We run clinics for people with spinal cord injury, and our own orthopaedic workshop will build and service these machines. We need a lower limb rehabilitation exoskeleton, powered at the hips and knees, in which a patient stands, walks and sits down with a therapist behind him.

1. Volume: 30 machines a year.
2. Wearer: up to 85 kg, in his own shoes. He balances on two forearm crutches, which come with the machine.
3. Each hip and knee: 60 N m sustained, 120 N m for short peaks such as rising from a chair, and 110 degrees a second.
4. Usable travel: hip from 20 degrees back to 90 forward, knee from straight to 90. Even if the control fails, no knee may be driven more than 10 degrees past straight.
5. Fit: hip to knee 370 to 430 mm, knee to ankle 410 to 470 mm, and hip width over a span of at least 50 mm. Settings are made with hand tools before a session.
6. Mass: at most 30 kg with the crutches.
7. Width: at most 820 mm at the widest setting, without the crutches.
8. Supply: 48 V, carried on the machine, for 2 hours at a mean draw of 126 W.
9. Charging: from our 54.6 V, 2 A chargers. Their three-pin GX16 plug bridges the third pin to minus. The machine must not move while it charges.
10. Pressing the emergency stop, or losing the battery, must leave a standing patient standing. The therapist must then be able to lower him by hand, without power or tools.
11. The therapist starts standing, walking and sitting, and stops the machine, from behind the patient.
12. The toes must not drop in the swing, and the ankle must support a patient who leans forward or back.
13. Use is indoors, dry, on level floors.
14. A joint's electronics must be reachable without taking the leg off.

---

**What the joints and feet must bear**

The wearer's thigh is about 10% of his mass, and his shank with the foot 6%. Held straight and level at a 380 mm thigh and 450 mm shank, his leg asks 8.5 × 9.81 × 0.163 + 5.1 × 9.81 × 0.65 = 46 N m of the hip. The machine's own leg raises that to about 77 N m by estimate.

At 120 N m the shank cuff, 127 mm below the knee, pushes with 120 / 0.127 = 945 N. The leg's middle lies 93 mm inward of the tube, so the tube is twisted by 88 N m. The thigh cuff, at 196 mm, sees 612 N.

With a 22 kg machine, the ball of one foot carries (85 + 22) × 9.81 = 1,050 N. That is 125 mm before the ankle, or 131 N m.

**Where the torque comes from**

| Choice | Taken | Alternative | Why it loses |
|---|---|---|---|
| Drive | Flat drum on the joint's axis | Ball screw on a 50 mm lever | Over the hip's 110 degrees the lever shrinks to 29 mm, so 2.4 kN becomes 4.2 kN, at the bent end where rising needs the most |
| Gear | Strain wave, 160 to 1 | Planetary, 50 to 1 | 60 N m then asks 1.3 N m of the motor instead of 0.6, and holding 120 N m asks 2.4 N m of a brake instead of 0.75 |
| Holding without power | Spring-applied brake | Self-locking worm | The therapist can't lower the patient by moving the joint |
| Leg | Round tube 28 × 3 | Flat bar 30 × 8, same section area | The bar twists about nine times as far, at 165 MPa against 33 |
| Ankle | Springs and set stops | Two more drives | Their bought parts alone weigh 1.2 kg each, which brings the whole to 29.3 kg before housings and boards |

**One drum, four times**

All four joints share one drive, 120 mm across and 69 long. A frameless motor, 85 × 8, gives 0.75 N m at 3,500 rpm.

| | Needed | Given |
|---|---|---|
| Sustained | 60 N m | Motor 0.75 × 160 × 0.65 = 78; gear rated 67 |
| Peak | 120 N m | At 11.1 A instead of 7.2: 120 |
| Speed | 110 deg/s | 3,500 / 160 × 6 = 131 |
| Brake | 120 N m | 1.3 × 160 = 208 |
| Knee bearing | 945 N at 111 mm, equivalent to 3.4 kN | Crossed roller 70 × 100 × 13, 27.7 kN |

The brake hangs inside the rotor's 58 mm bore, so it adds little length. A thumb screw on each drum's end lifts the brake's lever by 2 mm in about three turns. The brake slips more and more on the way, so the patient can be let down slowly.

A 3 mm rod runs from the output through the hollow motor shaft and turns a magnet under the drive board. The board so reads the joint's true angle. A lip seal keeps the gear's grease off the motor and the dry brake.

Two dogs on the output arm meet two teeth in the housing and end the travel at −25 and 105 degrees. At a knee, a block beside each dog ends extension at −5. The arm's flange covers the track, so no finger gets in.

**Legs that change length**

The outer tubes are 28 mm aluminium. Steel inner tubes, 21.8 mm outside, slide in them with holes every 10 mm. A key sets the thigh from 360 to 440 mm and the shank from 400 to 480, with at least 60 mm of overlap. Across an index hole the inner tube sees about 260 MPa at the foot's 131 N m, and more than 500 at the hole's edge. 7075 would yield there, so it is steel.

Each outer tube is bonded into its socket. The cuff's 88 N m shears the epoxy by 88,000 / (2π × 14² × 25.3) = 2.8 MPa, and two pressed pins back it up. The cuff shells are 60 mm high and 6 thick at the root: 945 × 67 / 360 = 176 MPa, and some 190 with the effect of bend and taper.

At the pelvis, each side arm bolts to a solid 40 × 14 bridge in one of three places, 15 mm apart. That gives 60 mm of hip width.

**An ankle without a motor**

Two springs press two plungers up against shoulders in the fork, where they stand level with a steel bar's wings, 17 mm before and behind the pivot. Each is fitted with 284 N, so the foot is held level with 284 × 0.017 = 4.8 N m either way. In stance two M8 stop screws take over. They are set to 12 degrees toes up and 5 down, and bear 131 / 0.034 = 3.9 kN on hardened anvils.

**Making thirty a year**

120 drums a year don't repay casting tools, so metal is cut from stock and their covers are printed.

| Pieces | Material | Process | What it asks of the shape |
|---|---|---|---|
| Drum housings, output arms, pelvis arms, bridge, collars, cuff brackets, ankle forks | 7075-T6 | Milled | Inside corners rounded for the cutter |
| Gear rings, cup clamps, outer tubes | 7075-T6 | Turned, then drilled or milled | Round seats on one axis |
| Hubs, rotor shafts, inner tubes, ankle pins, plungers | 42CrMo4 | Turned; all but the hubs then ground on their sliding and bearing faces | Grinding stock on those faces |
| Ankle bars | 42CrMo4 | Milled, wings hardened and ground | Flat, open wing faces |
| Footplates; cuff shells | 7075-T6 | Cut and bent; cut and rolled | A 64 mm bend radius in 8 mm plate |
| Backpack sides; back plate | 6061-T6; 5052 | Milled; laser-cut | Pockets from both faces; clinched fasteners |
| Caps, plug boxes, heel cups, instep pads | PA12 | Printed | Cap walls of 2.5 mm |
| Back cover | Flame-retardant ABS | Cut, bent hot | One sheet, bends of 25 mm |
| Ankle springs | Spring steel | Coiled, shot-peened | Closed, ground ends |
| Corset, straps and leg pads; back and lumbar pads; soles | Fabric; foam; rubber | Cut, sewn or bonded | Flat patterns |

Motors, gears, brakes, bearings, battery, switches, buckles and crutches are bought.

**Power, stop and cables**

A 48 V, 7 Ah pack holds about 327 Wh, or 2.6 hours at 126 W. Once a fifth of that is lost, 327 × 0.8 / 126 = 2.1 hours are left; 6 Ah would leave only 1.8. The drives' gate supply, logic and brakes live on a separate safe rail. One contact of the stop button cuts that rail, so the bridges can't switch and the brakes shut. The other contact drops the drive relay. The charger's third pin holds both off.

Before the patient rises, the controller loads each shut brake with 120 / 160 = 0.75 N m from its motor. If one slips, through wear or a release screw that wasn't run back, it refuses to start.

The stop button and three buttons for standing, walking and sitting are on top of the backpack. Its two handles let the therapist hold on.

One cable leaves each side of the backpack for the hip drum and unplugs at the pack. A second loops from the hip cap into the thigh tube and runs inside it to the knee. No wire goes below the knee.

**Building and opening it**

Each drum is built from the output side: bearing, hub, gear, rotor with brake, then the motor end. The shaft's nose enters its rear bearing before the magnets reach the stator. Tubes are bonded next, feet and shanks joined, cables threaded and caps closed. The legs then hang on the back frame, and corset and straps come last. For service, three screws free a cap and bare the drive board; at a hip the cable's grip is first snapped out of the cap.

**Check against the brief**

| Need | Verdict |
|---|---|
| 1 Volume | Met: no piece that we make needs a casting or moulding tool |
| 2 Wearer | Static strength met for 85 kg: 260 MPa in the shank's inner tube, where quenched and tempered 42CrMo4 yields at about 750. Fatigue at its index holes isn't shown and is to be worked out before release; see the foot load below. Shoes up to 82 mm wide at the heel fit, and two crutches are included |
| 3 Torque, speed | 67 N m met by rating, with the heat in the closed drum to be tested; 131 deg/s met at 48 V, but 110 needs at least 48 × 110 / 131 = 40 V, so the pack's cut-off must be set above that; the peak works out at 120 N m with an assumed efficiency of 65%, and is to be tested |
| 4 Travel | Usable travel met: the control halts 3 degrees before the stops, so hip −22 to 102, knee −2 to 102. Not met yet if the control fails: the knee's hard stop at −5 bears 600 N m, and whether that holds a full-speed run is still to be worked out and tested |
| 5 Fit | Met: 360 to 440, 400 to 480, and 60 mm of width |
| 6 Mass | Met by estimate: 26.8 kg, though over my budget of 23.3; to be weighed |
| 7 Width | Met when standing: about 730 mm over the hip cables at the widest setting; their bulge in motion is to be tested |
| 8 Supply | Met with a new pack: 2.6 hours. The 2.1 once it has lost a fifth of its capacity is too close to count on; a discharge test must set when to replace it |
| 9 Charging | Met |
| 10 Stop, lowering | Brakes met, 208 N m against 120; slow lowering to be tested |
| 11 Therapist's controls | Met |
| 12 Ankle | 4.8 N m holds the foot: even 4 kg with shoe and plate, 100 mm before the ankle, asks 3.9. Backward not shown: at 5 degrees the longest legs put the weight 970 × sin 5° = 85 mm behind the ankle, and the sole ends at 90, so a smaller angle is to be worked out along with 1 below. Not met forward: at 12 degrees the weight, 900 mm up, is 900 × sin 12° = 187 mm before the ankle, past the ball at 125; a stiff calf and a full lean on one foot are to be tested |
| 13 Place of use | Met; the vented backpack isn't meant for rain |
| 14 Access | Met |

Weak spots; those that the list below leaves alone stay open too:
- A straight leg held level exceeds the gear's rating, so it is allowed only for moments; the controller's time limit is still to be set.
- At the estimated mass the foot load is 3% above 1,050 N; the sums must be redone with the weighed mass, and any piece that fails thickened.
- A stop in mid-stride locks hips and knees, and crutches and therapist must keep the balance.
- If only one leg's fuse blows, the safe rail stays live, and shutting those brakes rests on the controller.
- A release screw must be run back before the next use; the brake check has to catch one that wasn't.
- The end stops have no buffer.
- There is no sideways hip hinge, and cuffs and hip depth come in one size; I must ask the clinics whether that suits their patients.

To do next; the ankle setting in 1, the relay in 2 and the buffers in 4 aren't in the model that follows, and all five hold up its release:
1. Set the forward ankle stops to 6 degrees: with the brief's longest legs, 70 mm longer than drawn, the weight is then 970 × sin 6° = 101 mm before the ankle, short of the ball. But the knee comes 450 × (sin 12° − sin 6°) = 47 mm less far forward, and with both soles flat and the knees straight, a step on the legs as drawn is only 830 × (sin 6° + sin 5°) = 159 mm long, and shorter still with the smaller backward angle. How the patient is to stand, walk and rise within that is still to be worked out, and then tested.
2. Feed each leg's brakes through a relay that its blown fuse drops, even while the sinking leg generates. How the relay is to tell a blown fuse from a sound one, with voltage on both sides, is still to be worked out.
3. Test stops in mid-stride on an able-bodied wearer in an overhead harness. Patients may walk without one only if a single therapist can hold every such stop.
4. Work out the full-speed blow on the end stops, and size buffers that give within the knee's last 5 degrees.
5. Load a drum and correct its current limit until it gives 120 N m: 7.2 × 120 / 78 = 11.1 A is right at 65% efficiency, but at 60% it takes 7.2 × 120 / 72 = 12 A.

design.py (build123d, millimetres) builds the pieces and their assembly, and ends with product, the parts list, where each made piece names the folder of its shop programs. Part 1 of 4:

FILE: design.py
"""Powered hip and knee exoskeleton: four like drum drives, telescopic tube legs, sprung ankles, a corset and a backpack."""

import math
from collections import defaultdict

from build123d import *


# ---- Skeleton. Side 1 is the wearer's left, -1 his right.
THIGH, SHANK, ANKLE_H = 380, 450, 90  # hip to knee as set, knee to ankle as set, ankle to floor
HIP_X = 228  # middle of the wearer to the hip drum's inner face
LEAN = 6  # the trunk leans forward
SWING = {1: 1, -1: 13}  # each thigh, forward of plumb
KNEE_BEND = {1: 13, -1: 15}
HIP_RANGE, KNEE_RANGE, ANKLE_SWING = (-25, 105), (-5, 105), 20  # from upright standing
WEARER_KG, WEARER_THIGH, WEARER_SHANK = 85, (0.1, 0.43), (0.06, 0.6)  # a limb's share of his mass, and its centre down the link

# ---- Drum. z runs outward along the joint from the drum's inner face, y toward the lug.
DRUM_R, HOUSING_W, RING_W, DRUM_L = 60, 28, 10, 69
RING_TOP = HOUSING_W + RING_W
RING_LINES, LINE_W, LINE_DEEP = (31, 34.5), 0.5, 0.3  # two fine grooves round the middle ring
EDGE = 0.5  # lead-ins and broken edges
FIT = 0.01  # taken off a spigot that centres the gear
DRUM_PCD, DRUM_N, DRUM_SEAT, DRUM_TAP = 109, 8, 63, 12  # M4 through the three rings
LUG_W, LUG_TOP, LUG_FLOOR, LUG_BOLT, LUG_CABLE, LUG_SEAT = 40, 82, 53, 63, 73, 15
LUG_Z = HOUSING_W / 2
BLEND = 6.5  # inside corners of milled outlines
CABLE_HOLE, LEG_CABLE, SLEEVE = 8, 6, (14, 5, 9.5)  # the rubber sleeve that lines the hole: head across, head high, neck
# Output bearing: crossed roller 70 x 100 x 13 with a rubber lip seal on each side
ROLLER_D, ROLLER_OD, ROLLER_B, ROLLER_PITCH, ROLLER_Z = 70, 100, 13, 84.2, 5.5
ROLLER_TOP = ROLLER_Z + ROLLER_B
NIP = 0.15  # each ring's seat is so much short, so that the screws clamp even a ring that is 0.1 under size
LAND_D, TRACK_D = 76, 94  # the shoulders of its inner and its outer ring
# End stops: two dogs on the arm meet two teeth in the housing, in a track that the arm's flange shuts. They bear 600 N m at 300 MPa
DOG_ANGLE, STOP_PLAY, STOP_CORNER, FLANGE_D = 20, 0.5, 1.6, 97
TOOTH_H, TOOTH_ANGLE, TOOTH_AT = ROLLER_Z - STOP_PLAY, 180 - DOG_ANGLE - HIP_RANGE[1] + HIP_RANGE[0], 90 - sum(HIP_RANGE) / 2
BLOCK_ANGLE, BLOCK_T, BLOCK_R = KNEE_RANGE[0] - HIP_RANGE[0], 5, (LAND_D + TRACK_D) / 4  # at a knee, a block beside each dog ends the extension sooner
BLOCK_AT = (DOG_ANGLE + BLOCK_ANGLE) / 2
# Strain wave cup set, size 25; an Oldham coupling in its wave generator takes up what the rotor runs off centre
RATIO, RATED, PEAK = 160, 67, 120  # the torques are in N m
SPLINE_OD, SPLINE_W, SPLINE_PCD, SPLINE_N, SPLINE_PD, SPLINE_Z = 85, 10, 75, 12, 63.5, 29
CUP_BOSS, CUP_BORE, CUP_PCD, CUP_N, CUP_DEEP, CUP_BOSS_T, CUP_ROOM = 40, 20, 30, 8, 21.8, 5.3, 65
CUP_Z, SHIM_T = SPLINE_Z - CUP_DEEP, 0.1  # on a diamond friction shim the cup's eight M4 pass 300 N m
WAVE_HUB, WAVE_BORE, WAVE_RISE = 25, 11, 5.2
WAVE_TOP = SPLINE_Z + SPLINE_W + WAVE_RISE
KEY_B, KEY_L, KEY_Z, KEY_FLOOR = 4, 10, 34, 3  # DIN 6885 A 4 x 4 x 10
# Gear ring, hub and cup clamp
RING_RELIEF_D, RING_RELIEF_Z, REGISTER_H, HEAD_ROOM, RING_POCKET_R, RING_POCKET_CORNER, RING_POCKET_Z = 88, 22, 6.5, 90, (51, 58), 3.2, 30
REGISTER_TOP = RING_TOP + REGISTER_H
GROOVE_D, GROOVE_Z, GROOVE_W = 96.8, 22, 2.65  # for an O-ring 96 x 2
HUB_Z, HUB_LIP_D, HUB_LIP_T, HUB_PCD, HUB_N, HUB_RELIEF, DOWEL_D = -1, 75, 2.5, 54, 8, 1, 4
HUB_FACE, HUB_SEAT, HUB_DISH, HUB_WINDOW = HUB_Z + NIP, CUP_Z - SHIM_T, 2.5, 10
CLAMP_Z, CLAMP_TOP, CLAMP_BOSS = 2, 15.5, 22
ROTOR_BEARING, PILOT_Z, REAR_Z = (8, 16, 5, 10.6), 16.5, 59  # two 688: bore, outside, width, outside of the inner ring
PILOT_TIGHT, SNAP_WIRE, SNAP_GAP = 0.005, 0.8, 30  # the pilot journal is k5, and a ring DIN 7993 A8 takes the wave generator's outward thrust of 96 N
WAVE_WASHER = (15.6, 12.8, 0.2, 0.9)  # outside, bore, sheet, working height: the pilot bearing locates the rotor, and the rear one slides against this
REAR_SEAT, REAR_FLOOR = ROTOR_BEARING[1] + 0.01, REAR_Z + ROTOR_BEARING[2] + WAVE_WASHER[3]
# A shield with a lip seal 15 x 21 x 3 keeps the gear's grease off motor and brake
SHIELD_D, SHIELD_T, SHIELD_HUB, SHIELD_LIP, SEAL, SEAL_Z = 94, 1.2, (31, 25), (17, 0.7), (15, 21, 3), WAVE_TOP + EDGE
SHIELD_Z = REGISTER_TOP - SHIELD_T
# Frameless motor 85 x 8 and its housing
STATOR_OD, STATOR_ID, STACK, STACK_Z, WINDING_H, ROTOR_BORE, AIR_GAP, STATOR_SLOTS, ROTOR_POLES = 85, 67, 8, 49.5, 4, 58, 0.6, 24, 28
ROTOR_Z, ROTOR_L, SHAFT_BORE, SHAFT_LIP, WEB_Z, WEB_DISH = STACK_Z - 2, STACK + 4, 4, 61, (46.5, 50.5), (54, 2.5)
SHAFT_Z, SHAFT_NOSE = (14.5, 71), 1  # as the drum is closed, the shaft's nose enters the rear bearing 2 before the magnets reach the stator
GLUE_GAP = 0.02  # for retaining compound
STATOR_SEAT, WINDING_ROOM, END_WALL_Z, BOSS_D, BOSS_Z, END_HOLE = STATOR_OD + 0.05, STATOR_OD - 2, 65.5, 20, REAR_Z - EDGE, 12
POCKET_R, POCKET_CORNER, RIB_W, LEAD_HOLE, LEAD_Y = (45.5, 58), 4.5, 10, 13, 34
# Spring-applied brake, 1.3 N m: it hangs from the end wall into the rotor
BRAKE_D, BRAKE_L, BRAKE_PCD, BRAKE_TAP, BRAKE_BORE, BRAKE_FLAT, BRAKE_LEAD = 56, 14.5, 40, 6, 10, 4.5, 1
BRAKE_Z, BRAKE_PLATE, BRAKE_DISC, BRAKE_HUB = END_WALL_Z - BRAKE_L, 1.5, (47, 2), (14, 5.5)
# Its hand release: a thumb screw M4 on the drum's end draws the lever up, and the brake slips more and more
RELEASE_AT, RELEASE_HEAD, RELEASE_L, LEVER_Y, LEVER_W, LEVER_T, LEVER_LIFT = (0, -29), (16, 3.5), 8, -20, 8, 2, 2
LEVER_Z = END_WALL_Z - LEVER_LIFT - LEVER_T
ROD_D, ROD_Z, MAGNET_Z, MAGNET_CUP_D = 3, 5, SHAFT_Z[1] + 3.5, 9  # the rod that brings the joint's angle to the sensor
CAP_POSTS, BOARD_POSTS, POST_D, BOARD_Z, BOARD_T = [(-25, -8), (25, -8)], [(-25, 40), (25, 40)], 7, 80, 1.6
POSTS = CAP_POSTS + BOARD_POSTS
DRIVE_BOARD_W, DRIVE_BOARD_Y, BOARD_NOTCH = 65, (-13, 72), (-13, 6.5, 65)
# The drive board's sockets face out of its end, and are in the open while the cap is off: where the wires enter each plug
PLUG_AT = {"supply": (19, 82, BOARD_Z - 6), "phases": (-23, 82, BOARD_Z - 6), "hall": (-5, 67, BOARD_Z - 2)}
# Cap and plug box
CAP_W, CAP_Y, CAP_SEAM, CAP_TOP, CAP_ROUND, CAP_NOSE, CAP_EDGE, COVER_WALL, COVER_GAP = 72, (-20, 98), 60, 87, 20, 11, 5, 2.5, 0.3
CAP_SEAT, BOX_SCREW, BOX_SEAT, BROW_Z, CAP_LINE = 84, (0, 91.5), 63, 17, (58, 1.4, 0.8)
BOX_EARS, BOX_EAR = [(-30, 47), (30, 47)], (6.4, 14, 4)  # two ears hold the box to the drum's end wall
GLAND_AT, GLAND_THREAD = (76, 45), 12
GRIP_Y, GRIP_HOLE, GRIP_HEAD, GRIP_PANEL = 71, (11.1, 10), (14.1, 6), 2.3  # strain relief bushing in the hip cap
# Output arm
ARM_Z, ARM_HUB_R, ARM_W, ARM_SEAT, ARM_WELL_D, ARM_WELL = (-23, -3), 34.5, 44, -19.5, 42, 18
ARM_STEP_R, ARM_STEP_Z, ARM_LUG_W, ARM_LUG_TOP, ARM_LUG_Z = 42, -8, 20, 40, -17
SOCKET_Y, SOCKET_TOP, SOCKET_FLOOR, SOCKET_CABLE, TUBE_Z = (-90, -61.5), 13, -64.5, -73, -6
# The tube is bonded into its socket with epoxy: the shank cuff's twist of 88 N m shears it with 2.8 MPa. Two fitted pins would bear that alone, at 195 MPa
SOCKET_PIN_Y, SOCKET_PIN, SOCKET_PIN_HOLE = -80, (6, 12), 5.97
FLANK_SCREW, FLANK_TAP = (-41, -13), 9.5  # a sunk screw in each flank of the neck: y and z
SOCKET_GLAND, GLAND_CLEAR = (10, 8, 15), 10.5  # where the cable enters the thigh: thread, its length, height; the thread reaches through the tube's wall
ARM_RECESS = (30, 10, 14, -54.5)  # behind the drum's face: width, length, depth, middle
THIGH_X = HIP_X + TUBE_Z
KNEE_X = THIGH_X - LUG_Z
SHANK_X = KNEE_X + TUBE_Z

# ---- Legs. Lengths run down from the joint above.
TUBE_D, INNER_D, INNER_BORE, SLIDE_PLAY, PIN_HOLE = 28, 22, 17, 0.2, 5.2
THIGH_TUBE_END, SHANK_TUBE_END, THIGH_INNER_L, SHANK_INNER_L = 236, 272, 211, 180
INDEX_PITCH, THIGH_STEPS, SHANK_STEPS = 10, range(-2, 7), range(-5, 4)  # thigh 360 to 440, shank 400 to 480: set with a key, and then bolted fast
SLIT_L, TUBE_SLIT_W, SLIDER_FLARE = 40, 2, 1
BRACKET_SLIT, COLLAR_SLIT = 1.5, 4  # a collar's lugs stay apart when it has drawn the outer tube tight on the inner one
CLAMP_BORE, COLLAR_R, COLLAR_H, COLLAR_FLAT, COLLAR_SEAT = 28.1, 19, 28, 20.4, 11
EAR_W, EAR_TIP, EAR_BOLT = 20, 28, 21.5  # pinch lugs at the back
BRACKET_X, BRACKET_H, BRACKET_CORNER, BRACKET_BOLT, BRACKET_TAP = (-21, 23), 20, 10, 11.5, 10.5
CUFF_AT, CUFF_R = {"thigh": 196, "shank": 127}, {"thigh": 78, "shank": 64}
PAD_H, PAD_T, CUFF_FLAT, WEBBING, WEB_T = 64, 5, 18, 50, 1.5
# A shell is widest at its root, where the shank's 945 N at peak torque give 190 MPa
SHELL_H, SHELL_TIP_H, SHELL_T, SHELL_CORNER, SHELL_TIP, SHELL_FRONT = 60, 26, 6, 5, -2, {"thigh": -21, "shank": -38}
STRAP_BAR, STRAP_BOLT_Y, LAP_GAP = (14, 3), {"thigh": 0, "shank": -30}, 0.1  # the bar in a leg strap's sewn eye, and its screw
SEWN_TO, HOOKED_TO = 123, 114  # how far round the leg's front the strap's two ends lie, in degrees from its inner side
# Hook and loop tape bears 10 N a cm2. A shank strap's lap of 48 cm2 holds 480 N, and its free end pulls with a quarter of the 945 N
TAPE_T, TAPE_FROM, TAPE_TO = 1.6, 31, 118
CUFF_LOOP_Y, CUFF_LOOP, CUFF_WIRE, CLIP_T = 9, (13, 31), 4, 2  # the steel loop on a shell's tip: its screw, and from there to its two bars

# ---- Ankle and foot. z runs up from the ankle's axis.
CRANK, CRANK_Z, BAR_T, BAR_W, BAR_TOP, BAR_HEAD = 16, (30, 54), 10, 22, 88, 8
PLUG_D, PLUG_L, PLUG_BOLT, PLUG_ROOT, PLUG_HOLLOW = 17.5, 32, 12, 2, (11, 27)  # the plug is solid at its root
PLUG_MOUTH, PLUG_LIFT = 1.5, 0.1  # the inner tube's mouth clears the root's blend, and its end stands on the blend's foot
# The pin lies in both cheeks. With 1050 N on the ball of the foot its two bushes see 92 MPa at their edges
HEAD_W, HEAD_Z, PIVOT_D, PIVOT_PLAY, BUSH_OD, BUSH_L, BUSH_FLANGE, BUSH_T = 18, (11, 19), 12, 0.03, 14, 9, 20, 1
PIVOT_HEAD, PIVOT_END, CLIP_GROOVE = (16, 1.5), 2.5, (11.5, 1.1)  # for a circlip DIN 471 12 x 1
WING_H, WING_FLAT, WING_SEAT, WING_DROP = 10, 27, (26, 41), 2  # the bar's two wings: flat over the plungers, and beyond them a sloping seat for a lock nut
# In each wing a stop screw M8 with a swivelling flat ball meets a hardened anvil. Each is set from 1 to 19 degrees and locked, and bears the foot's 131 N m with 3.9 kN.
# As set, the stops catch the wearer's weight 187 before the ankle, past the ball of his foot, and 78 behind it
STOP_R, STOP_TILT, STOP_D, STOP_L, STOP_FLAT, STOP_NUT, STOP_SET = 34, 10, 8, 30, 4.5, (13, 4), {-1: 12, 1: 5}
ANVIL_Y, ANVIL_D, ANVIL_L, ANVIL_PROUD = 34.5, 10, 10, 1
ANVIL_SEAT = ANVIL_D + 2 * GLUE_GAP
ANVIL_Z = -WING_H * math.cos(math.radians(ANKLE_SWING)) - WING_FLAT * math.sin(math.radians(ANKLE_SWING))  # with the screws run back, the wings lie flat on the anvils
FORK_W, FORK_L, FORK_GAP, FORK_EYE, FORK_WINDOW = 34, 60, HEAD_W + 2 * BUSH_T + 0.2, 14, (12, 48, -48)  # the window between the springs' bores saves mass
FORK_BOLTS = [(x, y) for x in (-12, 12) for y in (-25, 25)]  # in the corners, clear of those bores
FORK_FLOOR, FORK_REACH, FORK_WAIST = ANVIL_Z - ANVIL_PROUD, 42.5, (-32, -45)  # it widens under the anvils
# Two like springs press two plungers against their shoulders, level with the wings: they carry the foot level through the swing, up to 4.8 N m each way
SPRING_Y, SPRING_OD, SPRING_WIRE, SPRING_COILS, SPRING_FREE, SPRING_HOLE = 17, 19, 3.2, 9.5, 62.2, 19.5
SPRING_GRADE = "oil-tempered VDSiCr, EN 10270-2, 1910 MPa"  # shot-peened, for they work at every step
# Domes and wings are hardened to 55 HRC and greased: 1940 MPa at 12 degrees
SHOULDER_Z, PLUNGER_D, PLUNGER_HOLE, PLUNGER_DOME, PLUNGER_COLLAR, PLUNGER_SPIGOT = -23.5, 10, 10.2, 12, 2.5, (12.2, 3)
FORK_TAP, STRAP_TAP = 15, 11  # the strap's threads run through into the springs' bores, and its screw ends short of them
ANKLE_X, FOOT_X = SHANK_X - CRANK, 126
PLATE_T, SOLE_T, FOOT_R, HEEL_Y, TOE_Y, TOE_RISE, PLATE_BEND = 8, 4, 58, 32, -125, 10, 64
FOOT_TAB, POST_TAB, POST, POST_BOLT = (79, 68, 4), (74, 32, 4), (10, 25, 38), 7  # the tabs under the fork and under the inner strap's post
TAB_BLEND = 16  # the fork's tab runs out into the plate's edge
FOOT_SLOTS, FOOT_SLOT_W = [((-39, -13, 13, 39), -92, 50), ((-26, 0, 26), 33, 54)], 18  # each row: x, y, length
TOE_SLOTS = [((-26, 0, 26), -22, 36)]  # their y runs from the end of the toe's bend
FORK_BASE = SOLE_T + PLATE_T - ANKLE_H
HEEL_R, HEEL_WALL, HEEL_H, HEEL_FLANGE, HEEL_BOLT_R, HEEL_BOLTS = 41, 3, 45, 4, 51, (30, 90, 150)
INSTEP_AT, INSTEP_TILT, INSTEP_R, INSTEP_LEG, INSTEP_BARE, INSTEP_RIVET = (-22, -50), 35, 74, 38, 17, 30
LADDER_W, LADDER_T, INSTEP_W, INSTEP_T, INSTEP_SPAN, RATCHET_AT, RATCHET_FLOOR = 22, 3, 50, 4, 68, 70, 2
LADDER_PITCH, LADDER_TEETH, STRAP_HOLES = 4, (16, 92), (0, 12, 24, 36)  # teeth and holes shorten the arch by 76 for a low shoe
INSTEP_X = ANKLE_X + FORK_W / 2 - INSTEP_R

# ---- Pelvis and backpack. y runs back and z up from the hips' axis.
HANGER_X, HANGER_Y, FRAME_H = HIP_X + LUG_Z, (-22, 45), 40
FRAME_Z = LUG_TOP + FRAME_H / 2
STUB_L = LUG_TOP + FRAME_H - LUG_FLOOR - 2
BACK_Y, BRIDGE_L, BRIDGE_T = 160, 450, 14  # solid, for the two hips twist it: by 1.2 degrees at rated torque
HEEL_OF_ARM, ARM_FOOT_T, ARM_POCKET = (122, 189, 215), 11, (17, 18)
ARM_BOLT_X, WIDTH_STEP, FRAME_BOLT_Z = (135, 165), 15, 12  # the hips' width is set in steps
PACK_W, PACK_Y, PACK_TOP, PACK_ROUND, UPRIGHT_T, BACK_T, PACK_T = 400, 248, 404, 25, 12, 1.5, 2
UPRIGHT_X, NOTCH_Z, UPRIGHT_WEB = (PACK_W - UPRIGHT_T) / 2, 129, 2
# An upright is pocketed from both sides, with bays between its tapped holes: from y, to y, from z, to z
UPRIGHT_POCKETS = [(177, 233, 146, 388), (168, 210, 153, 198), (168, 210, 232, 283), (168, 210, 318, 378), (222, 242, 128, 162), (200, 242, 178, 282), (200, 242, 298, 357), (194, 234, 96, 111)]
PACK_SOCKET, SOCKET_THREAD, PLUG_ELBOW, PLUG_RISE = (208, 128), 16, (24, 26), 30  # each leg unplugs here: M12, L-coded
BACK_BOLT_Z, COVER_BOLT_Z, HANDLE_Z, COVER_BOLT_Y = (145, 205, 290, 385), (120, 365), (170, 290), 200
RAIL_Z, RAIL_H, RAIL_T, RAIL_TAP = (224, 310.5), 8, 12, 10  # two rails take the corset's pull and the back pad's push
RAIL_BELLY = (80, 28)  # they are deepest in the middle, where 1070 N at peak torque give 130 MPa
RAIL_L, RAIL_Y = PACK_W - 2 * UPRIGHT_T, BACK_Y + BACK_T + RAIL_T / 2
CORSET_BOLT_X, CORSET_SPACER = (-32, 32), (8, 4)  # the spacers are shorter than the corset is thick
CORSET_PLATE, CORSET_WINDOW = (88, 150, 2.5), (40, 94)  # it clamps the corset from inside
CORSET_BOLTS = [(x, z) for z in (FRAME_Z, RAIL_Z[0]) for x in CORSET_BOLT_X]  # into the bridge and the lower rail
BATTERY, BATTERY_Z, BATTERY_STUDS = (250, 72, 42), 268, [(x, z) for x in (-137, 137) for z in (-22, 22)]
PACK_BOARDS = {"Power board": (160, 76, 178), "Main board": (110, 70, 352)}  # width, height, z
STANDOFF_H, BOARD_RIM = 12 - BACK_T, 5
PACK_PLUGS = {"Power board": {"battery": (0, 27), 1: (70, -14), -1: (-70, -14), "stop": (56, 27), "switch": (-56, 27), "main": (-30, 27), "charge": (24, 29)},
              "Main board": {"power": (-30, -25), "keys": (0, -25)}}
PANEL_Y, PANEL_HOLE, STOP_X, SWITCH_X, CHARGE_X = 198, 16.2, 140, -140, 85  # in the cover's top
CHARGE_COLLAR, DUST_CAP_BORE, DUST_CAP_T = (19, 8), 18.4, 1.5
KEYS_X = (-30, 0, 30)  # the helper's buttons beside them: stand, walk or halt, sit

# ---- Corset and straps
CORSET_W, CORSET_Y, CORSET_Z, CORSET_T, CORSET_GAP, CHEST_R, LOIN_R = 348, -128, (16, 240), 5, 62, 132, 120
CHEST_FLAT, BINDING_W = CORSET_W / 2 - CHEST_R, 8  # a tape binds the upper edge
STRAP_Z, STRAP_START, STRAP_END, CHEST_TAPE, LOOP_AT, TAB_END = (45, 123, 201), 55, 38, 50, 23, 58  # angles round the corset's front corners
LOOP_WIRE, LOOP_SPAN, FOLD_R, FOLD_LEAD = 3, 25, 1.6, 2
SHOULDER_X, SHOULDER_SPLAY, BUCKLE_Y, BUCKLE_Z, BUTTON_Z, TONGUE_Z = 104, 6, -110, (29, 97), 88, (102, 142)
SHOULDER_W, SHOULDER_R, SHOULDER_TOP, SHOULDER_END, SHOULDER_BOLTS = 45, 110, 300, 95, (112, 142)  # over the shoulder
SLIDER_AT, SLIDER_FLAT = 55, 32  # degrees up the shoulder; sliding the slider lets the strap out by 120 or takes it in by 120
BACK_PAD, LUMBAR_PAD = (160, 140, 20, 322), (104, 164, 10, 158)  # width, height, thickness, z

# ---- Crutches: where each foot stands, the point that the shaft aims at, the length from floor to grip, and the grip's turn
CRUTCHES = {1: ((524, -422), (318, -140, 947), 1020, 10), -1: ((-283, -463), (-286, -140, 926), 995, 0)}
CRUTCH_BALL, CRUTCH_UPPER, CRUTCH_LOWER, FOREARM_L, FOREARM_BEND = 26, 575, 640, 180, 20

PITCH = {3: 0.5, 4: 0.7, 5: 0.8, 6: 1.0, 8: 1.25}
UP = (Align.CENTER, Align.CENTER, Align.MIN)
DOWN = (Align.CENTER, Align.CENTER, Align.MAX)
X, Y, Z = Vector(1, 0, 0), Vector(0, 1, 0), Vector(0, 0, 1)


def unit(angle):
    return Vector(math.cos(math.radians(angle)), math.sin(math.radians(angle)))


def circle_of(pcd, count, start=None):
    """Points of a bolt circle, half a step off the x axis unless a start is given."""
    start = 180 / count if start is None else start
    return [tuple(unit(start + k * 360 / count) * (pcd / 2))[:2] for k in range(count)]


def at_z(points, z):
    return [(x, y, z) for x, y in points]


def holes(points, way, d, deep):
    with Locations(*[Plane(p, z_dir=way) for p in points]):
        Cylinder(d / 2, deep, align=UP, mode=Mode.SUBTRACT)


def tapped(points, way, d, deep):
    """Blind tapped holes: the thread, and the drill two pitches further."""
    holes(points, way, d, deep)
    holes(points, way, d - PITCH[d], deep + 2 * PITCH[d])


def lead_in(points, way, d, wide=EDGE):
    with Locations(*[Plane(p, z_dir=way) for p in points]):
        Cone(d / 2 + wide, d / 2, wide, align=UP, mode=Mode.SUBTRACT)


def turned(profile, mode=Mode.ADD):
    """Revolves a closed list of (diameter, z) about z."""
    revolve(Face(Wire.make_polygon([(d / 2, 0, z) for d, z in profile])), Axis.Z, mode=mode)


def sleeve(d, bore, low, high, mode=Mode.ADD):
    turned([(bore, low), (d, low), (d, high), (bore, high)], mode)


def near(shapes, *points):
    return [min(shapes, key=lambda s: (s.center() - Vector(p)).length) for p in points]


def walk(start, heading, course, t):
    """Follows a strip's right face. A number is a straight; (inner radius, angle) is a bend, to the left if positive.
    Gives each leg as three (point, heading) at its start, middle and end."""
    p = Vector(start)
    for leg in course:
        if isinstance(leg, tuple):
            reach = leg[0] + t if leg[1] > 0 else -leg[0]
            centre = p + unit(heading + 90) * reach
            marks = [(centre - unit(heading + 90 + leg[1] * f) * reach, heading + leg[1] * f) for f in (0, 0.5, 1)]
        else:
            marks = [(p + unit(heading) * leg * f, heading) for f in (0, 0.5, 1)]
        yield marks
        p, heading = marks[-1]


def strip(start, heading, course, t):
    """The section of a bent strip of thickness t."""
    legs, edges = list(walk(start, heading, course, t)), []
    for leg, marks in zip(course, legs):
        for off in (0, t):
            a, b, c = (p + unit(h + 90) * off for p, h in marks)
            edges.append(Edge.make_three_point_arc(a, b, c) if isinstance(leg, tuple) else Edge.make_line(a, c))
    edges += [Edge.make_line(p, p + unit(h + 90) * t) for p, h in (legs[0][0], legs[-1][-1])]
    return Face(Wire.combine(edges)[0])


def reeved(pegs, first, last, t):
    """The course of a taut strip round pegs: (centre, inner radius), turning left if that is positive. first, last: heading and length of its ends."""
    reach, runs = [r + t if r > 0 else r for _, r in pegs], [first]
    for k in range(len(pegs) - 1):
        gap, step = Vector(pegs[k + 1][0]) - Vector(pegs[k][0]), reach[k + 1] - reach[k]
        runs.append((math.degrees(math.atan2(gap.Y, gap.X) - math.asin(step / gap.length)), math.sqrt(gap.length**2 - step**2)))
    legs = [first[1]]
    for (_, r), (before, _), (after, length) in zip(pegs, runs, [*runs[1:], last]):
        way = math.copysign(1, r)
        legs += [(abs(r), way * (way * (after - before) % 360)), length]
    return Vector(pegs[0][0]) - unit(first[0] + 90) * reach[0] - unit(first[0]) * first[1], first[0], legs, t


def wedge(middle, angle, mode=Mode.ADD):
    """A slice about the origin with its outer corners on the drum's rim."""
    Polygon((0, 0), *[tuple(unit(middle + way * angle / 2) * DRUM_R)[:2] for way in (-1, 1)], align=None, mode=mode)


def mirrored(piece):
    with BuildPart() as other:
        mirror(piece, Plane.YZ)
    return other.part


# ======== Drive ========

DRUM_BOLTS, SPLINE_BOLTS = circle_of(DRUM_PCD, DRUM_N), circle_of(SPLINE_PCD, SPLINE_N, 0)
CUP_BOLTS, HUB_BOLTS, DOWEL_AT = circle_of(CUP_PCD, CUP_N, 0), circle_of(HUB_PCD, HUB_N), (0, -HUB_PCD / 2)
HUB_WINDOWS, BRAKE_BOLTS = circle_of(HUB_PCD, HUB_N, -90)[1:], circle_of(BRAKE_PCD, 3, 90)  # the dowel takes the first window's place
BLOCK_BOLTS = {hand: circle_of(2 * BLOCK_R, 2, -hand * BLOCK_AT) for hand in (1, -1)}  # hand 1 flexes toward +x


def stop_corners(sketch):
    """Both ends of each flank."""
    return sketch.edges().filter_by(GeomType.LINE).vertices()


def make_bearing_housing():
    """For the joints that flex toward -x: the left hip and the right knee."""
    with BuildPart() as housing:
        with BuildSketch() as outline:
            Circle(DRUM_R)
            Rectangle(LUG_W, LUG_TOP, align=(Align.CENTER, Align.MIN))
            fillet(near(outline.vertices(), (LUG_W / 2, DRUM_R), (-LUG_W / 2, DRUM_R)), BLEND)
            fillet(outline.vertices().group_by(Axis.Y)[-1], 2)
        extrude(amount=HOUSING_W)
        chamfer(housing.faces().filter_by(Axis.Z).edges(), EDGE)
        holes([(0, 0, HOUSING_W)], -Z, ROLLER_OD, HOUSING_W - ROLLER_Z)
        holes([(0, 0, ROLLER_Z)], -Z, TRACK_D, STOP_PLAY)
        with BuildSketch() as track:  # the two teeth stay standing in it
            Circle(TRACK_D / 2)
            for turn in (0, 180):
                wedge(TOOTH_AT + turn, TOOTH_ANGLE, Mode.SUBTRACT)
            Circle(LAND_D / 2 + STOP_PLAY)
            fillet(stop_corners(track), STOP_CORNER)
        extrude(amount=TOOTH_H, mode=Mode.SUBTRACT)
        lead_in([(0, 0, HOUSING_W)], -Z, ROLLER_OD)
        tapped(at_z(DRUM_BOLTS, HOUSING_W), -Z, 4, DRUM_TAP)
        holes([(0, LUG_TOP, LUG_Z)], -Y, INNER_D, LUG_TOP - LUG_FLOOR)
        lead_in([(0, LUG_TOP, LUG_Z)], -Y, INNER_D)
        holes([(0, LUG_BOLT, LUG_Z)], -X, 5, LUG_W / 2 + 1)
        holes([(0, LUG_BOLT, LUG_Z)], X, 5.5, LUG_W / 2)
        holes([(LUG_SEAT, LUG_BOLT, LUG_Z)], X, 9.5, LUG_W / 2)
        holes([(0, LUG_CABLE, HOUSING_W)], -Z, CABLE_HOLE, LUG_Z)
    return housing.part


def make_mirrored_bearing_housing():
    return mirror(make_bearing_housing(), Plane.YZ)


def make_stop_block():
    """Longer blocks narrow the range further for a patient who needs it."""
    with BuildPart() as block:
        with BuildSketch() as outline:
            Circle(TRACK_D / 2 - STOP_PLAY)
            Circle(LAND_D / 2 + STOP_PLAY, mode=Mode.SUBTRACT)
            wedge(0, BLOCK_ANGLE, Mode.INTERSECT)
            fillet(stop_corners(outline), STOP_CORNER)
        extrude(amount=BLOCK_T)
        holes([(BLOCK_R, 0, 0)], Z, 3, BLOCK_T)
    return block.part


def gear_ring_profile():
    """Outside from the spigot up, then inside from the register down."""
    spigot, under, top, mouth = ROLLER_OD - FIT, HOUSING_W + NIP, REGISTER_TOP, SPLINE_Z + SPLINE_W + EDGE
    outside = [(spigot - 2 * EDGE, ROLLER_TOP), (spigot, ROLLER_TOP + EDGE), (spigot, under), (2 * (DRUM_R - EDGE), under), (2 * DRUM_R, under + EDGE),
               (2 * DRUM_R, RING_TOP - EDGE), (2 * (DRUM_R - EDGE), RING_TOP), (spigot, RING_TOP), (spigot, top - EDGE), (spigot - 2 * EDGE, top)]
    inside = [(SHIELD_D + 2 * EDGE, top), (SHIELD_D, top - EDGE), (SHIELD_D, SHIELD_Z), (HEAD_ROOM, SHIELD_Z), (HEAD_ROOM, mouth), (SPLINE_OD + 2 * EDGE, mouth), (SPLINE_OD, mouth - EDGE),
              (SPLINE_OD, SPLINE_Z), (CUP_ROOM, SPLINE_Z), (CUP_ROOM, RING_RELIEF_Z), (RING_RELIEF_D, RING_RELIEF_Z), (RING_RELIEF_D, ROLLER_TOP)]
    return outside, inside


def drum_pockets(radii, corner):
    """Between the ribs that the drum's screws run in"""
    with BuildSketch(Plane.XY.offset(RING_TOP), mode=Mode.PRIVATE) as pockets:
        Circle(radii[1])
        Circle(radii[0], mode=Mode.SUBTRACT)
        with PolarLocations(sum(radii) / 2, DRUM_N, 180 / DRUM_N):
            Rectangle(DRUM_R / 2, RIB_W, mode=Mode.SUBTRACT)
        fillet(pockets.vertices(), corner)
    return pockets.sketch


def make_gear_ring():
    """The drum's middle ring: it clamps the output bearing and carries the circular spline and the grease shield."""
    with BuildPart() as ring:
        turned(sum(gear_ring_profile(), []))
        sleeve(ROLLER_OD + 1, GROOVE_D, GROOVE_Z, GROOVE_Z + GROOVE_W, Mode.SUBTRACT)
        for z in RING_LINES:
            sleeve(2 * DRUM_R + 1, 2 * (DRUM_R - LINE_DEEP), z, z + LINE_W, Mode.SUBTRACT)
        extrude(drum_pockets(RING_POCKET_R, RING_POCKET_CORNER), amount=RING_TOP - RING_POCKET_Z, dir=-Z, mode=Mode.SUBTRACT)
        holes(at_z(DRUM_BOLTS, RING_TOP), -Z, 4.5, RING_W)
        holes(at_z(SPLINE_BOLTS, SPLINE_Z), -Z, 4, SPLINE_Z - RING_RELIEF_Z)
    return ring.part


def shield_profile():
    """Outside, then inside, each from the gear's side up."""
    rim, seat, top = SHIELD_D - 2 * GLUE_GAP, SEAL_Z + SEAL[2], SEAL_Z + SEAL[2] + SHIELD_LIP[1]
    outside = [(rim, SHIELD_Z), (rim, REGISTER_TOP), (SHIELD_HUB[0], REGISTER_TOP), (SHIELD_HUB[1], top)]
    inside = [(WAVE_HUB + 2, SHIELD_Z), (WAVE_HUB + 2, SEAL_Z), (SEAL[1] + 2 * EDGE, SEAL_Z), (SEAL[1], SEAL_Z + EDGE), (SEAL[1], seat), (SHIELD_LIP[0], seat), (SHIELD_LIP[0], top)]
    return outside, inside


def make_grease_shield():
    outside, inside = shield_profile()
    with BuildPart() as shield:
        turned(outside + inside[::-1])
    return shield.part


def make_motor_housing():
    with BuildPart() as housing:
        with Locations((0, 0, RING_TOP)):
            Cylinder(DRUM_R, DRUM_L - RING_TOP, align=UP)
        chamfer(housing.edges().filter_by(GeomType.CIRCLE).sort_by(Axis.Z)[0], EDGE)
        chamfer(housing.edges().filter_by(GeomType.CIRCLE).sort_by(Axis.Z)[-1], 3 * EDGE)
        extrude(drum_pockets(POCKET_R, POCKET_CORNER), amount=END_WALL_Z - RING_TOP, dir=Z, mode=Mode.SUBTRACT)  # the ribs carry the motor's heat to the rim
        for d, z in ((ROLLER_OD, REGISTER_TOP + EDGE), (STATOR_SEAT, STACK_Z + STACK), (WINDING_ROOM, BOSS_Z), (REAR_SEAT, REAR_FLOOR), (END_HOLE, DRUM_L)):
            holes([(0, 0, RING_TOP)], Z, d, z - RING_TOP)
        sleeve(WINDING_ROOM, BOSS_D, BOSS_Z, END_WALL_Z, Mode.SUBTRACT)
        for d, z in ((ROLLER_OD, RING_TOP), (STATOR_SEAT, REGISTER_TOP + EDGE), (REAR_SEAT, BOSS_Z)):
            lead_in([(0, 0, z)], Z, d)
        with Locations(*at_z(POSTS, DRUM_L)):
            Cylinder(POST_D / 2, BOARD_Z - DRUM_L, align=UP)
        tapped(at_z(POSTS, BOARD_Z), -Z, 3, BOARD_Z - DRUM_L - 1)
        holes(at_z(DRUM_BOLTS, RING_TOP), Z, 4.5, DRUM_L - RING_TOP)
        holes(at_z(DRUM_BOLTS, DRUM_L), -Z, 7.5, DRUM_L - DRUM_SEAT)
        for points, d in (([(0, LEAD_Y)], LEAD_HOLE), (BRAKE_BOLTS, 3.4), ([RELEASE_AT], 4.5)):
            holes(at_z(points, DRUM_L), -Z, d, DRUM_L - END_WALL_Z)
        tapped(at_z(BOX_EARS, DRUM_L), -Z, 3, DRUM_L - END_WALL_Z + 1)
    return housing.part


def output_hub_profile():
    seat, top = ROLLER_D - 0.01, ROLLER_TOP + HUB_LIP_T  # h6 in the crossed roller bearing
    outside = [(seat - 2 * EDGE, HUB_FACE), (seat, HUB_FACE + EDGE), (seat, ROLLER_TOP), (HUB_LIP_D, ROLLER_TOP), (HUB_LIP_D, top)]
    inside = [(CUP_ROOM + 2 * EDGE, top), (CUP_ROOM, top - EDGE), (CUP_ROOM, HUB_SEAT), (CUP_BORE + 2 * EDGE, HUB_SEAT), (CUP_BORE, HUB_SEAT - EDGE),
              (CUP_BORE, HUB_FACE + HUB_DISH), (CUP_BOSS, HUB_FACE + HUB_DISH), (CUP_BOSS, HUB_FACE)]
    return outside, inside


def make_output_hub():
    with BuildPart() as hub:
        turned(sum(output_hub_profile(), []))
        sleeve(CUP_ROOM, CUP_BOSS, CUP_Z - HUB_RELIEF, CUP_Z, Mode.SUBTRACT)  # the cup's diaphragm flexes here
        for points, d in ((CUP_BOLTS, 4), (HUB_BOLTS, 5), (HUB_WINDOWS, HUB_WINDOW), ([DOWEL_AT], DOWEL_D + 0.02)):
            holes(at_z(points, HUB_Z), Z, d, CUP_Z - HUB_Z)
    return hub.part


def cup_clamp_profile():
    pilot, seat, low, top = CUP_BORE - FIT, ROTOR_BEARING[1] + GLUE_GAP, CUP_Z + CUP_BOSS_T, PILOT_Z + ROTOR_BEARING[2]
    outside = [(pilot - 2 * EDGE, CLAMP_Z), (pilot, CLAMP_Z + EDGE), (pilot, low), (CUP_BOSS - 2 * EDGE, low), (CUP_BOSS, low + EDGE), (CUP_BOSS, CLAMP_TOP), (CLAMP_BOSS, CLAMP_TOP), (CLAMP_BOSS, top)]
    inside = [(seat + 2 * EDGE, top), (seat, top - EDGE), (seat, PILOT_Z), (13, PILOT_Z), (13, SHAFT_Z[0] - EDGE)]
    return outside, inside


def make_cup_clamp():
    """Centres the flexspline on the hub, and holds the rotor's pilot bearing and the sensor rod."""
    outside, inside = cup_clamp_profile()
    with BuildPart() as clamp:
        turned([(0, CLAMP_Z), *outside, *inside, (0, inside[-1][1])])
        holes(at_z(CUP_BOLTS, CLAMP_TOP), -Z, 4.5, CLAMP_TOP - CUP_Z - CUP_BOSS_T)
        holes([(0, 0, CLAMP_TOP)], -Z, ROD_D + 0.05, CLAMP_TOP - ROD_Z)
    return clamp.part


def rotor_shaft_profile(stock=0):
    """The outside from each end up to the rotor's lip. stock: what the lathe leaves on the ground diameters."""
    pilot, wave, land, hub = ROTOR_BEARING[0] + PILOT_TIGHT + stock, WAVE_BORE - 0.02 + stock, SEAL[0] + stock, ROTOR_BORE - 1.5 * GLUE_GAP + stock
    brake, rear = BRAKE_BORE - 0.04 + stock, ROTOR_BEARING[0] - GLUE_GAP + stock
    (low, top), step = SHAFT_Z, PILOT_Z + ROTOR_BEARING[2]
    gear_end = [(pilot - 2 * EDGE, low), (pilot, low + EDGE), (pilot, step), (10, step), (10, step + 1.5), (wave, step + 2), (wave, WAVE_TOP),
                (land - 2 * EDGE, WAVE_TOP), (land, WAVE_TOP + EDGE), (land, WEB_Z[0]), (SHAFT_LIP, WEB_Z[0])]
    brake_end = [(rear - 2 * SHAFT_NOSE, top), (rear, top - SHAFT_NOSE), (rear, REAR_Z), (brake - EDGE, REAR_Z), (brake, REAR_Z - EDGE), (brake, WEB_Z[1]),
                 (hub - 2 * EDGE, WEB_Z[1]), (hub, WEB_Z[1] - EDGE), (hub, ROTOR_Z), (SHAFT_LIP, ROTOR_Z)]
    return gear_end, brake_end


def make_rotor_shaft():
    gear_end, brake_end = rotor_shaft_profile()
    with BuildPart() as shaft:
        turned([(SHAFT_BORE, SHAFT_Z[0]), *gear_end, *brake_end[::-1], (SHAFT_BORE, SHAFT_Z[1])])
        sleeve(WEB_DISH[0], SEAL[0], WEB_Z[0], WEB_Z[0] + WEB_DISH[1], Mode.SUBTRACT)  # the seal stands in here
        sleeve(ROTOR_BEARING[3], ROTOR_BEARING[0] - SNAP_WIRE, PILOT_Z - SNAP_WIRE, PILOT_Z, Mode.SUBTRACT)
        with Locations((0, BRAKE_FLAT, BRAKE_Z)):  # the flat that drives the brake's disc
            Box(BRAKE_BORE, BRAKE_BORE, BRAKE_L, align=(Align.CENTER, Align.MIN, Align.MIN), mode=Mode.SUBTRACT)
        with BuildSketch(Plane((0, KEY_FLOOR, KEY_Z), Z, Y)):
            SlotOverall(KEY_L, KEY_B)
        extrude(amount=KEY_B, mode=Mode.SUBTRACT)
    return shaft.part


def make_sensor_rod():
    with BuildPart() as rod:
        with Locations((0, 0, ROD_Z)):
            Cylinder(ROD_D / 2, MAGNET_Z - ROD_Z, align=UP)
    return rod.part


def make_magnet_cup():
    with BuildPart() as cup:
        with Locations((0, 0, MAGNET_Z)):
            Cylinder(MAGNET_CUP_D / 2, 6)
        holes([(0, 0, MAGNET_Z)], Z, 6.1, 3)
        holes([(0, 0, MAGNET_Z)], -Z, ROD_D + 0.05, 3)
    return cup.part


FLANK_SEATS = {way: (way * ARM_W / 2, *FLANK_SCREW) for way in (1, -1)}

def make_output_arm():
    with BuildPart() as arm:
        for low, high, r, lug in ((ARM_Z[0], ARM_LUG_Z, ARM_HUB_R, False), (ARM_LUG_Z, ARM_STEP_Z, ARM_HUB_R, True), (ARM_STEP_Z, ARM_Z[1], ARM_STEP_R, False)):
            with BuildSketch(Plane.XY.offset(low)) as outline:
                Circle(r)
                Rectangle(ARM_W, -SOCKET_Y[0], align=(Align.CENTER, Align.MAX))
                fillet(near(outline.vertices(), (ARM_W / 2, -r), (-ARM_W / 2, -r)), BLEND)
                fillet(outline.vertices().group_by(Axis.Y)[0], 2)
                if lug:
                    Rectangle(ARM_LUG_W, ARM_LUG_TOP, align=(Align.CENTER, Align.MIN))
                    fillet(near(outline.vertices(), (ARM_LUG_W / 2, r), (-ARM_LUG_W / 2, r)), BLEND)
                    fillet(outline.vertices().group_by(Axis.Y)[-1], 2)
            extrude(amount=high - low)
        with BuildSketch(Plane.XY.offset(ARM_Z[1])):  # the socket stands under the drum
            with Locations((0, sum(SOCKET_Y) / 2)):
                RectangleRounded(ARM_W, SOCKET_Y[1] - SOCKET_Y[0], 2)
        extrude(amount=SOCKET_TOP - ARM_Z[1])
        chamfer(arm.faces().sort_by(Axis.Z)[0].edges() + arm.faces().sort_by(Axis.Z)[-1].edges(), EDGE)
        # The flange shuts the stops' track, and the land on it clamps the bearing's inner ring
        turned([(0, ARM_Z[1]), (FLANGE_D, ARM_Z[1]), (FLANGE_D, -STOP_PLAY), (LAND_D, -STOP_PLAY), (LAND_D, ROLLER_Z), (0, ROLLER_Z)])
        with BuildSketch(Plane.XY.offset(-STOP_PLAY)) as dogs:
            for turn in (0, 180):
                wedge(turn, DOG_ANGLE)
            Circle(TRACK_D / 2 - STOP_PLAY, mode=Mode.INTERSECT)
            Circle(LAND_D / 2)
            fillet(stop_corners(dogs), STOP_CORNER)
        extrude(amount=TOOTH_H + STOP_PLAY)
        holes([(0, 0, HUB_Z)], Z, ROLLER_D, ROLLER_Z - HUB_Z)
        lead_in([(0, 0, ROLLER_Z)], -Z, ROLLER_D)
        holes(at_z(BLOCK_BOLTS[1] + BLOCK_BOLTS[-1], ARM_Z[1]), Z, 3.4, -STOP_PLAY - ARM_Z[1])
        holes(at_z(BLOCK_BOLTS[1] + BLOCK_BOLTS[-1], ARM_Z[1]), -Z, 6.5, ARM_Z[1] - ARM_STEP_Z)
        holes([(0, 0, ARM_Z[0])], Z, ARM_WELL_D, ARM_WELL)
        with BuildSketch(Plane.XY.offset(ARM_Z[1])):
            with Locations((0, ARM_RECESS[3])):
                RectangleRounded(*ARM_RECESS[:2], POCKET_CORNER)
        extrude(amount=-ARM_RECESS[2], mode=Mode.SUBTRACT)
        holes(at_z(HUB_BOLTS, HUB_Z), -Z, 5.5, HUB_Z - ARM_Z[0])
        holes(at_z(HUB_BOLTS, ARM_SEAT), -Z, 9.5, ARM_SEAT - ARM_Z[0])
        holes([(*DOWEL_AT, HUB_Z)], -Z, DOWEL_D, 7)
        holes([(0, SOCKET_Y[0], TUBE_Z)], Y, TUBE_D, SOCKET_FLOOR - SOCKET_Y[0])
        lead_in([(0, SOCKET_Y[0], TUBE_Z)], Y, TUBE_D)
        holes([(-ARM_W / 2, SOCKET_PIN_Y, TUBE_Z)], X, SOCKET_PIN_HOLE, ARM_W)  # a short pin in each flank leaves the tube's bore free for the cable
        for way, seat in FLANK_SEATS.items():
            tapped([seat], X * -way, 4, FLANK_TAP)
            lead_in([seat], X * -way, 4, 2.5)  # ISO 10642 M4
        holes([(0, SOCKET_CABLE, SOCKET_TOP)], -Z, SOCKET_GLAND[0], SOCKET_TOP - TUBE_Z)
    return arm.part


def hood(wall):
    """The cap's outer body, or the room inside it."""
    with BuildPart() as body:
        with Locations((0, sum(CAP_Y) / 2, CAP_SEAM)):
            Box(CAP_W - 2 * wall, CAP_Y[1] - CAP_Y[0] - 2 * wall, CAP_TOP - CAP_SEAM - wall, align=UP)
        for y, r in zip(CAP_Y, (CAP_NOSE, CAP_ROUND)):
            fillet(near(body.edges().filter_by(Axis.X), (0, y, CAP_TOP)), r - wall)
        fillet([e for e in body.faces().filter_by(Axis.X).edges() if e.center().Z > CAP_SEAM + 0.1], CAP_EDGE - wall)
    return body.part


def make_knee_cap():
    outer, room, under_line = hood(0), hood(COVER_WALL), hood(CAP_LINE[2])
    with BuildPart() as cap:
        add(outer)
        with Locations((0, CAP_LINE[0], DRUM_L)):  # the seam between the block and the cap's flat part
            Box(CAP_W, CAP_LINE[1], 2 * (CAP_TOP - DRUM_L), mode=Mode.SUBTRACT)
        add(under_line)
        add(room, mode=Mode.SUBTRACT)
        with Locations(*at_z(CAP_POSTS, BOARD_Z + BOARD_T)):
            Cylinder(4.5, CAP_TOP - BOARD_Z - BOARD_T - 1, align=UP)
        with Locations((*BOX_SCREW, CAP_SEAM)):
            Cylinder(5, CAP_TOP - CAP_SEAM, align=UP)
        add(outer, mode=Mode.INTERSECT)
        Cylinder(DRUM_R + COVER_GAP, DRUM_L + COVER_GAP, align=UP, mode=Mode.SUBTRACT)
        for points, seat in ((CAP_POSTS, CAP_SEAT), ([BOX_SCREW], BOX_SEAT)):
            holes(at_z(points, seat), -Z, 3.4, 5)
            holes(at_z(points, seat), Z, 6.4, CAP_TOP - seat)
    return cap.part


def make_hip_cap():
    plain = make_knee_cap()
    with BuildPart() as cap:
        add(plain)
        with BuildSketch(Plane.XY.offset(CAP_TOP)):
            with Locations((0, GRIP_Y)):
                Circle(GRIP_HOLE[0] / 2)
                Rectangle(*GRIP_HOLE, mode=Mode.INTERSECT)
        extrude(amount=-COVER_WALL, mode=Mode.SUBTRACT)
        holes([(0, GRIP_Y, CAP_TOP - COVER_WALL)], Z, GRIP_HEAD[0], COVER_WALL - GRIP_PANEL)
    return cap.part


def plug_box():
    """The raised block under the cap's end, in which the cables are plugged."""
    floor = HOUSING_W + COVER_GAP
    with BuildPart() as box:
        with BuildSketch(Plane.XY.offset(BROW_Z)):
            RectangleRounded(CAP_W, CAP_Y[1], CAP_EDGE, align=(Align.CENTER, Align.MIN))
        extrude(amount=CAP_SEAM - BROW_Z)
        Box(CAP_W, 2 * (LUG_TOP + 1), floor, align=UP, mode=Mode.SUBTRACT)
        chamfer([e for e in box.faces().sort_by(Axis.Z)[-1].edges() if e.center().Y > CAP_EDGE], EDGE)
        with BuildSketch(Plane.XY.offset(floor + COVER_WALL)):
            RectangleRounded(CAP_W - 2 * COVER_WALL, CAP_Y[1] - COVER_WALL, CAP_EDGE - COVER_WALL, align=(Align.CENTER, Align.MIN))
            with Locations(BOX_SCREW):
                Circle(5, mode=Mode.SUBTRACT)
        extrude(amount=CAP_SEAM, mode=Mode.SUBTRACT)
        wide, long, thick = BOX_EAR
        with Locations(*[(x, y + (long - wide) / 2, CAP_SEAM) for x, y in BOX_EARS]):
            Box(wide, long, DRUM_L + thick - CAP_SEAM, align=UP)
            Box(wide + COVER_WALL, long, long, align=DOWN)
        Cylinder(DRUM_R + COVER_GAP, DRUM_L, align=UP, mode=Mode.SUBTRACT)
        holes(at_z(BOX_EARS, DRUM_L), Z, 3.4, thick)
        holes([(*BOX_SCREW, CAP_SEAM)], -Z, 2.3, 13)
    return box.part


def make_knee_box():
    plain = plug_box()
    with BuildPart() as box:
        add(plain)
        holes([(0, LUG_TOP, LUG_Z)], Y, INNER_D + 1, CAP_Y[1] - LUG_TOP)
        holes([(0, LUG_CABLE, HOUSING_W)], Z, CABLE_HOLE + COVER_GAP, 2 * COVER_WALL)
    return box.part


def hip_box(side):
    plain = plug_box()
    with BuildPart() as box:
        add(plain)
        holes([(-side * CAP_W / 2, *GLAND_AT)], X * side, 12.3, COVER_WALL)  # for a cable gland M12 x 1.5
    return box.part


def make_left_hip_box():
    return hip_box(1)


def make_right_hip_box():
    return hip_box(-1)


def make_drive_board():
    with BuildPart() as board:
        with BuildSketch() as outline:
            with Locations((0, sum(DRIVE_BOARD_Y) / 2)):
                Rectangle(DRIVE_BOARD_W, DRIVE_BOARD_Y[1] - DRIVE_BOARD_Y[0])
            with Locations((-BOARD_NOTCH[1], BOARD_NOTCH[2])):  # the knee's cable passes here; the board is fitted turned over
                Rectangle(BOARD_NOTCH[1] - BOARD_NOTCH[0], DRIVE_BOARD_W, align=(Align.MIN, Align.MIN), mode=Mode.SUBTRACT)
            fillet(outline.vertices(), 2)
        extrude(amount=BOARD_T)
        holes(at_z(POSTS, 0), Z, 3.2, BOARD_T)
    return board.part


# ---- Bought parts of the drive, to their catalogue sizes

def roller_track(r):
    """The V between the two rings, from below."""
    mid, half = ROLLER_B / 2, 3.5
    return [(r, 0), (r, mid - half), (r + 2 * half, mid), (r, mid + half), (r, ROLLER_B)]


def make_roller_outer_ring():
    with BuildPart() as ring:
        turned([*roller_track(ROLLER_PITCH + 0.5), (ROLLER_OD, ROLLER_B), (ROLLER_OD, 0)])
        chamfer(ring.edges().filter_by(GeomType.CIRCLE).group_by(SortBy.RADIUS)[-1], 0.65)
    return ring.part


def make_roller_inner_ring():
    with BuildPart() as ring:
        turned([*roller_track(ROLLER_PITCH - 0.2), (ROLLER_D, ROLLER_B), (ROLLER_D, 0)])
        chamfer(ring.edges().filter_by(GeomType.CIRCLE).group_by(SortBy.RADIUS)[0], 0.65)
    return ring.part


def make_brake_body():
    """Coil, springs and armature above the disc, and the counter plate on three posts below it."""
    low, high = BRAKE_Z + BRAKE_PLATE, BRAKE_Z + BRAKE_PLATE + BRAKE_DISC[1]
    with BuildPart() as brake:
        sleeve(BRAKE_D, BRAKE_HUB[0] + 1, BRAKE_Z, END_WALL_Z)
        sleeve(BRAKE_D, BRAKE_HUB[0], low - 0.1, high + 0.1, Mode.SUBTRACT)
        with Locations(*at_z(circle_of(BRAKE_D - 4.5, 3), BRAKE_Z)):
            Cylinder(2, BRAKE_L / 2, align=UP)
        holes([(0, 0, END_WALL_Z)], -Z, BOSS_D + 0.04, END_WALL_Z - BOSS_Z + 0.2)
        lead_in([(0, 0, END_WALL_Z)], -Z, BOSS_D + 0.04, BRAKE_LEAD)
        holes(at_z(BRAKE_BOLTS, END_WALL_Z), -Z, 3, BRAKE_TAP)
        with Locations((0, LEVER_Y + 0.1, LEVER_Z)):
            Box(LEVER_W + 0.2, BRAKE_D, BRAKE_L, align=(Align.CENTER, Align.MAX, Align.MIN), mode=Mode.SUBTRACT)
        holes([(*RELEASE_AT, DRUM_L)], -Z, 5, RELEASE_L + 1)
    return brake.part


def make_brake_disc():
    low = BRAKE_Z + BRAKE_PLATE
    with BuildPart() as disc:
        with Locations((0, 0, low)):
            Cylinder(BRAKE_DISC[0] / 2, BRAKE_DISC[1], align=UP)
            Cylinder(BRAKE_HUB[0] / 2, BRAKE_HUB[1], align=UP)
        with BuildSketch(Plane.XY.offset(low)):
            Circle(BRAKE_BORE / 2)
            with Locations((0, BRAKE_FLAT + 0.02)):
                Rectangle(BRAKE_BORE, BRAKE_BORE, align=(Align.CENTER, Align.MIN), mode=Mode.SUBTRACT)
        extrude(amount=BRAKE_HUB[1], mode=Mode.SUBTRACT)
        lead_in([(0, 0, low)], Z, 2 * BRAKE_FLAT, BRAKE_LEAD + EDGE)
    return disc.part


def make_brake_lever():
    """The tongue of the hand release. Inside the brake it lifts the armature off the disc, with 25 N at the screw"""
    with BuildPart() as lever:
        with BuildSketch(Plane.XY.offset(LEVER_Z)):
            with Locations(RELEASE_AT):
                Circle(LEVER_W / 2)
                Rectangle(LEVER_W, LEVER_Y - RELEASE_AT[1], align=(Align.CENTER, Align.MIN))
                Circle(2, mode=Mode.SUBTRACT)
        extrude(amount=LEVER_T)
    return lever.part


def make_release_screw():
    d, high = RELEASE_HEAD
    with BuildPart() as screw:
        turned([(0, -RELEASE_L), (3.1, -RELEASE_L), (4, EDGE - RELEASE_L), (4, 0), (d, 0), (d, high - EDGE), (d - 2 * EDGE, high), (0, high)])
        with PolarLocations(d / 2, 24):
            Box(0.6, 0.6, high, rotation=(0, 0, 45), align=UP, mode=Mode.SUBTRACT)
    return screw.part


def make_lip_seal():
    """Its lip points to the grease."""
    shaft, d, wide = SEAL
    with BuildPart() as seal:
        turned([(d, 0), (d, wide), (shaft + 1.5, wide), (shaft, 0.8), (shaft, 0.4), (shaft + 1.4, 0.2), (d - 3, wide - 1), (d - 2, wide - 1), (d - 2, 0)])
    return seal.part


def make_snap_ring():
    with BuildPart() as ring:
        Torus(ROTOR_BEARING[0] / 2, SNAP_WIRE / 2, major_angle=360 - SNAP_GAP)
    return ring.part


def make_wave_washer():
    """At its working height; free, it is 1.9 high."""
    d, bore, t, high = WAVE_WASHER
    rims = [Edge.make_spline([unit(a) * (size / 2) + Z * ((high - t) / 2 * (1 + unit(3 * a).X)) for a in range(0, 360, 10)], periodic=True) for size in (bore, d)]
    with BuildPart() as washer:
        extrude(Face.make_surface_from_curves(*rims), amount=t, dir=Z)
    return washer.part


def make_o_ring():
    with BuildPart() as ring:
        Torus(49, 1)
    return ring.part


def make_circular_spline():
    with BuildPart() as ring:
        Cylinder(SPLINE_OD / 2, SPLINE_W, align=UP)
        chamfer(ring.edges().filter_by(GeomType.CIRCLE), 0.85)
        Hole(SPLINE_PD / 2 + 0.05)  # the fine teeth are drawn as smooth faces
        holes(at_z(SPLINE_BOLTS, 0), Z, 4.5, SPLINE_W)
    return ring.part


def make_flexspline():
    d, low = SPLINE_PD - 0.45, -CUP_DEEP
    with BuildPart() as cup:
        turned([(CUP_BORE, low), (CUP_BOSS, low), (CUP_BOSS, low + 0.4), (d - 6, low + 0.4), (d - 0.8, low + 3), (d - 0.8, -0.8), (d, 0), (d, SPLINE_W), (d - 2.3, SPLINE_W),
                (d - 2.3, low + 3.4), (d - 6.8, low + 1.15), (CUP_BOSS, low + 1.15), (CUP_BOSS, low + CUP_BOSS_T), (CUP_BORE, low + CUP_BOSS_T)])
        holes(at_z(CUP_BOLTS, low), Z, 4.5, CUP_BOSS_T)
    return cup.part


def make_friction_shim():
    with BuildPart() as shim:
        sleeve(CUP_BOSS, CUP_BORE, 0, SHIM_T)
        holes(at_z(CUP_BOLTS, 0), Z, 4.5, SHIM_T)
    return shim.part


WAVE_SET_Z = SPLINE_W + WAVE_RISE - 3


def make_wave_generator():
    with BuildPart() as plug:
        sleeve(60.3, WAVE_BORE, 0, SPLINE_W - 0.3)
        sleeve(53.8, 50.3, SPLINE_W / 2, SPLINE_W, Mode.SUBTRACT)  # between the races of the thin bearing
        sleeve(WAVE_HUB + 8, WAVE_HUB, SPLINE_W - 2, SPLINE_W, Mode.SUBTRACT)  # round the coupling's hub
        sleeve(WAVE_HUB, WAVE_BORE, 0, SPLINE_W + WAVE_RISE)
        Box(KEY_B, WAVE_BORE / 2 + 1.8, SPLINE_W + WAVE_RISE, align=(Align.CENTER, Align.MIN, Align.MIN), mode=Mode.SUBTRACT)
        for way in (X, -Y):
            holes([(0, 0, WAVE_SET_Z)], way, 4, WAVE_HUB)
    return plug.part


def make_key():
    with BuildPart() as key:
        with BuildSketch():
            SlotOverall(KEY_L, KEY_B)
        extrude(amount=KEY_B)
    return key.part


def make_stator():
    with BuildPart() as stack:
        sleeve(STATOR_OD, STATOR_ID, 0, STACK)
        with PolarLocations(STATOR_ID / 2, STATOR_SLOTS):
            Box(2.4, 1.2, STACK, align=UP, mode=Mode.SUBTRACT)
    return stack.part


def make_windings():
    bore, d, shoulder = STATOR_ID + 2.6, STATOR_OD - 4, WINDING_H - 1.5
    with BuildPart() as windings:
        for z, way in ((0, -1), (STACK, 1)):
            turned([(bore, z), (d, z), (d, z + way * shoulder), (d - 3, z + way * WINDING_H), (bore + 3, z + way * WINDING_H), (bore, z + way * shoulder)])
    return windings.part
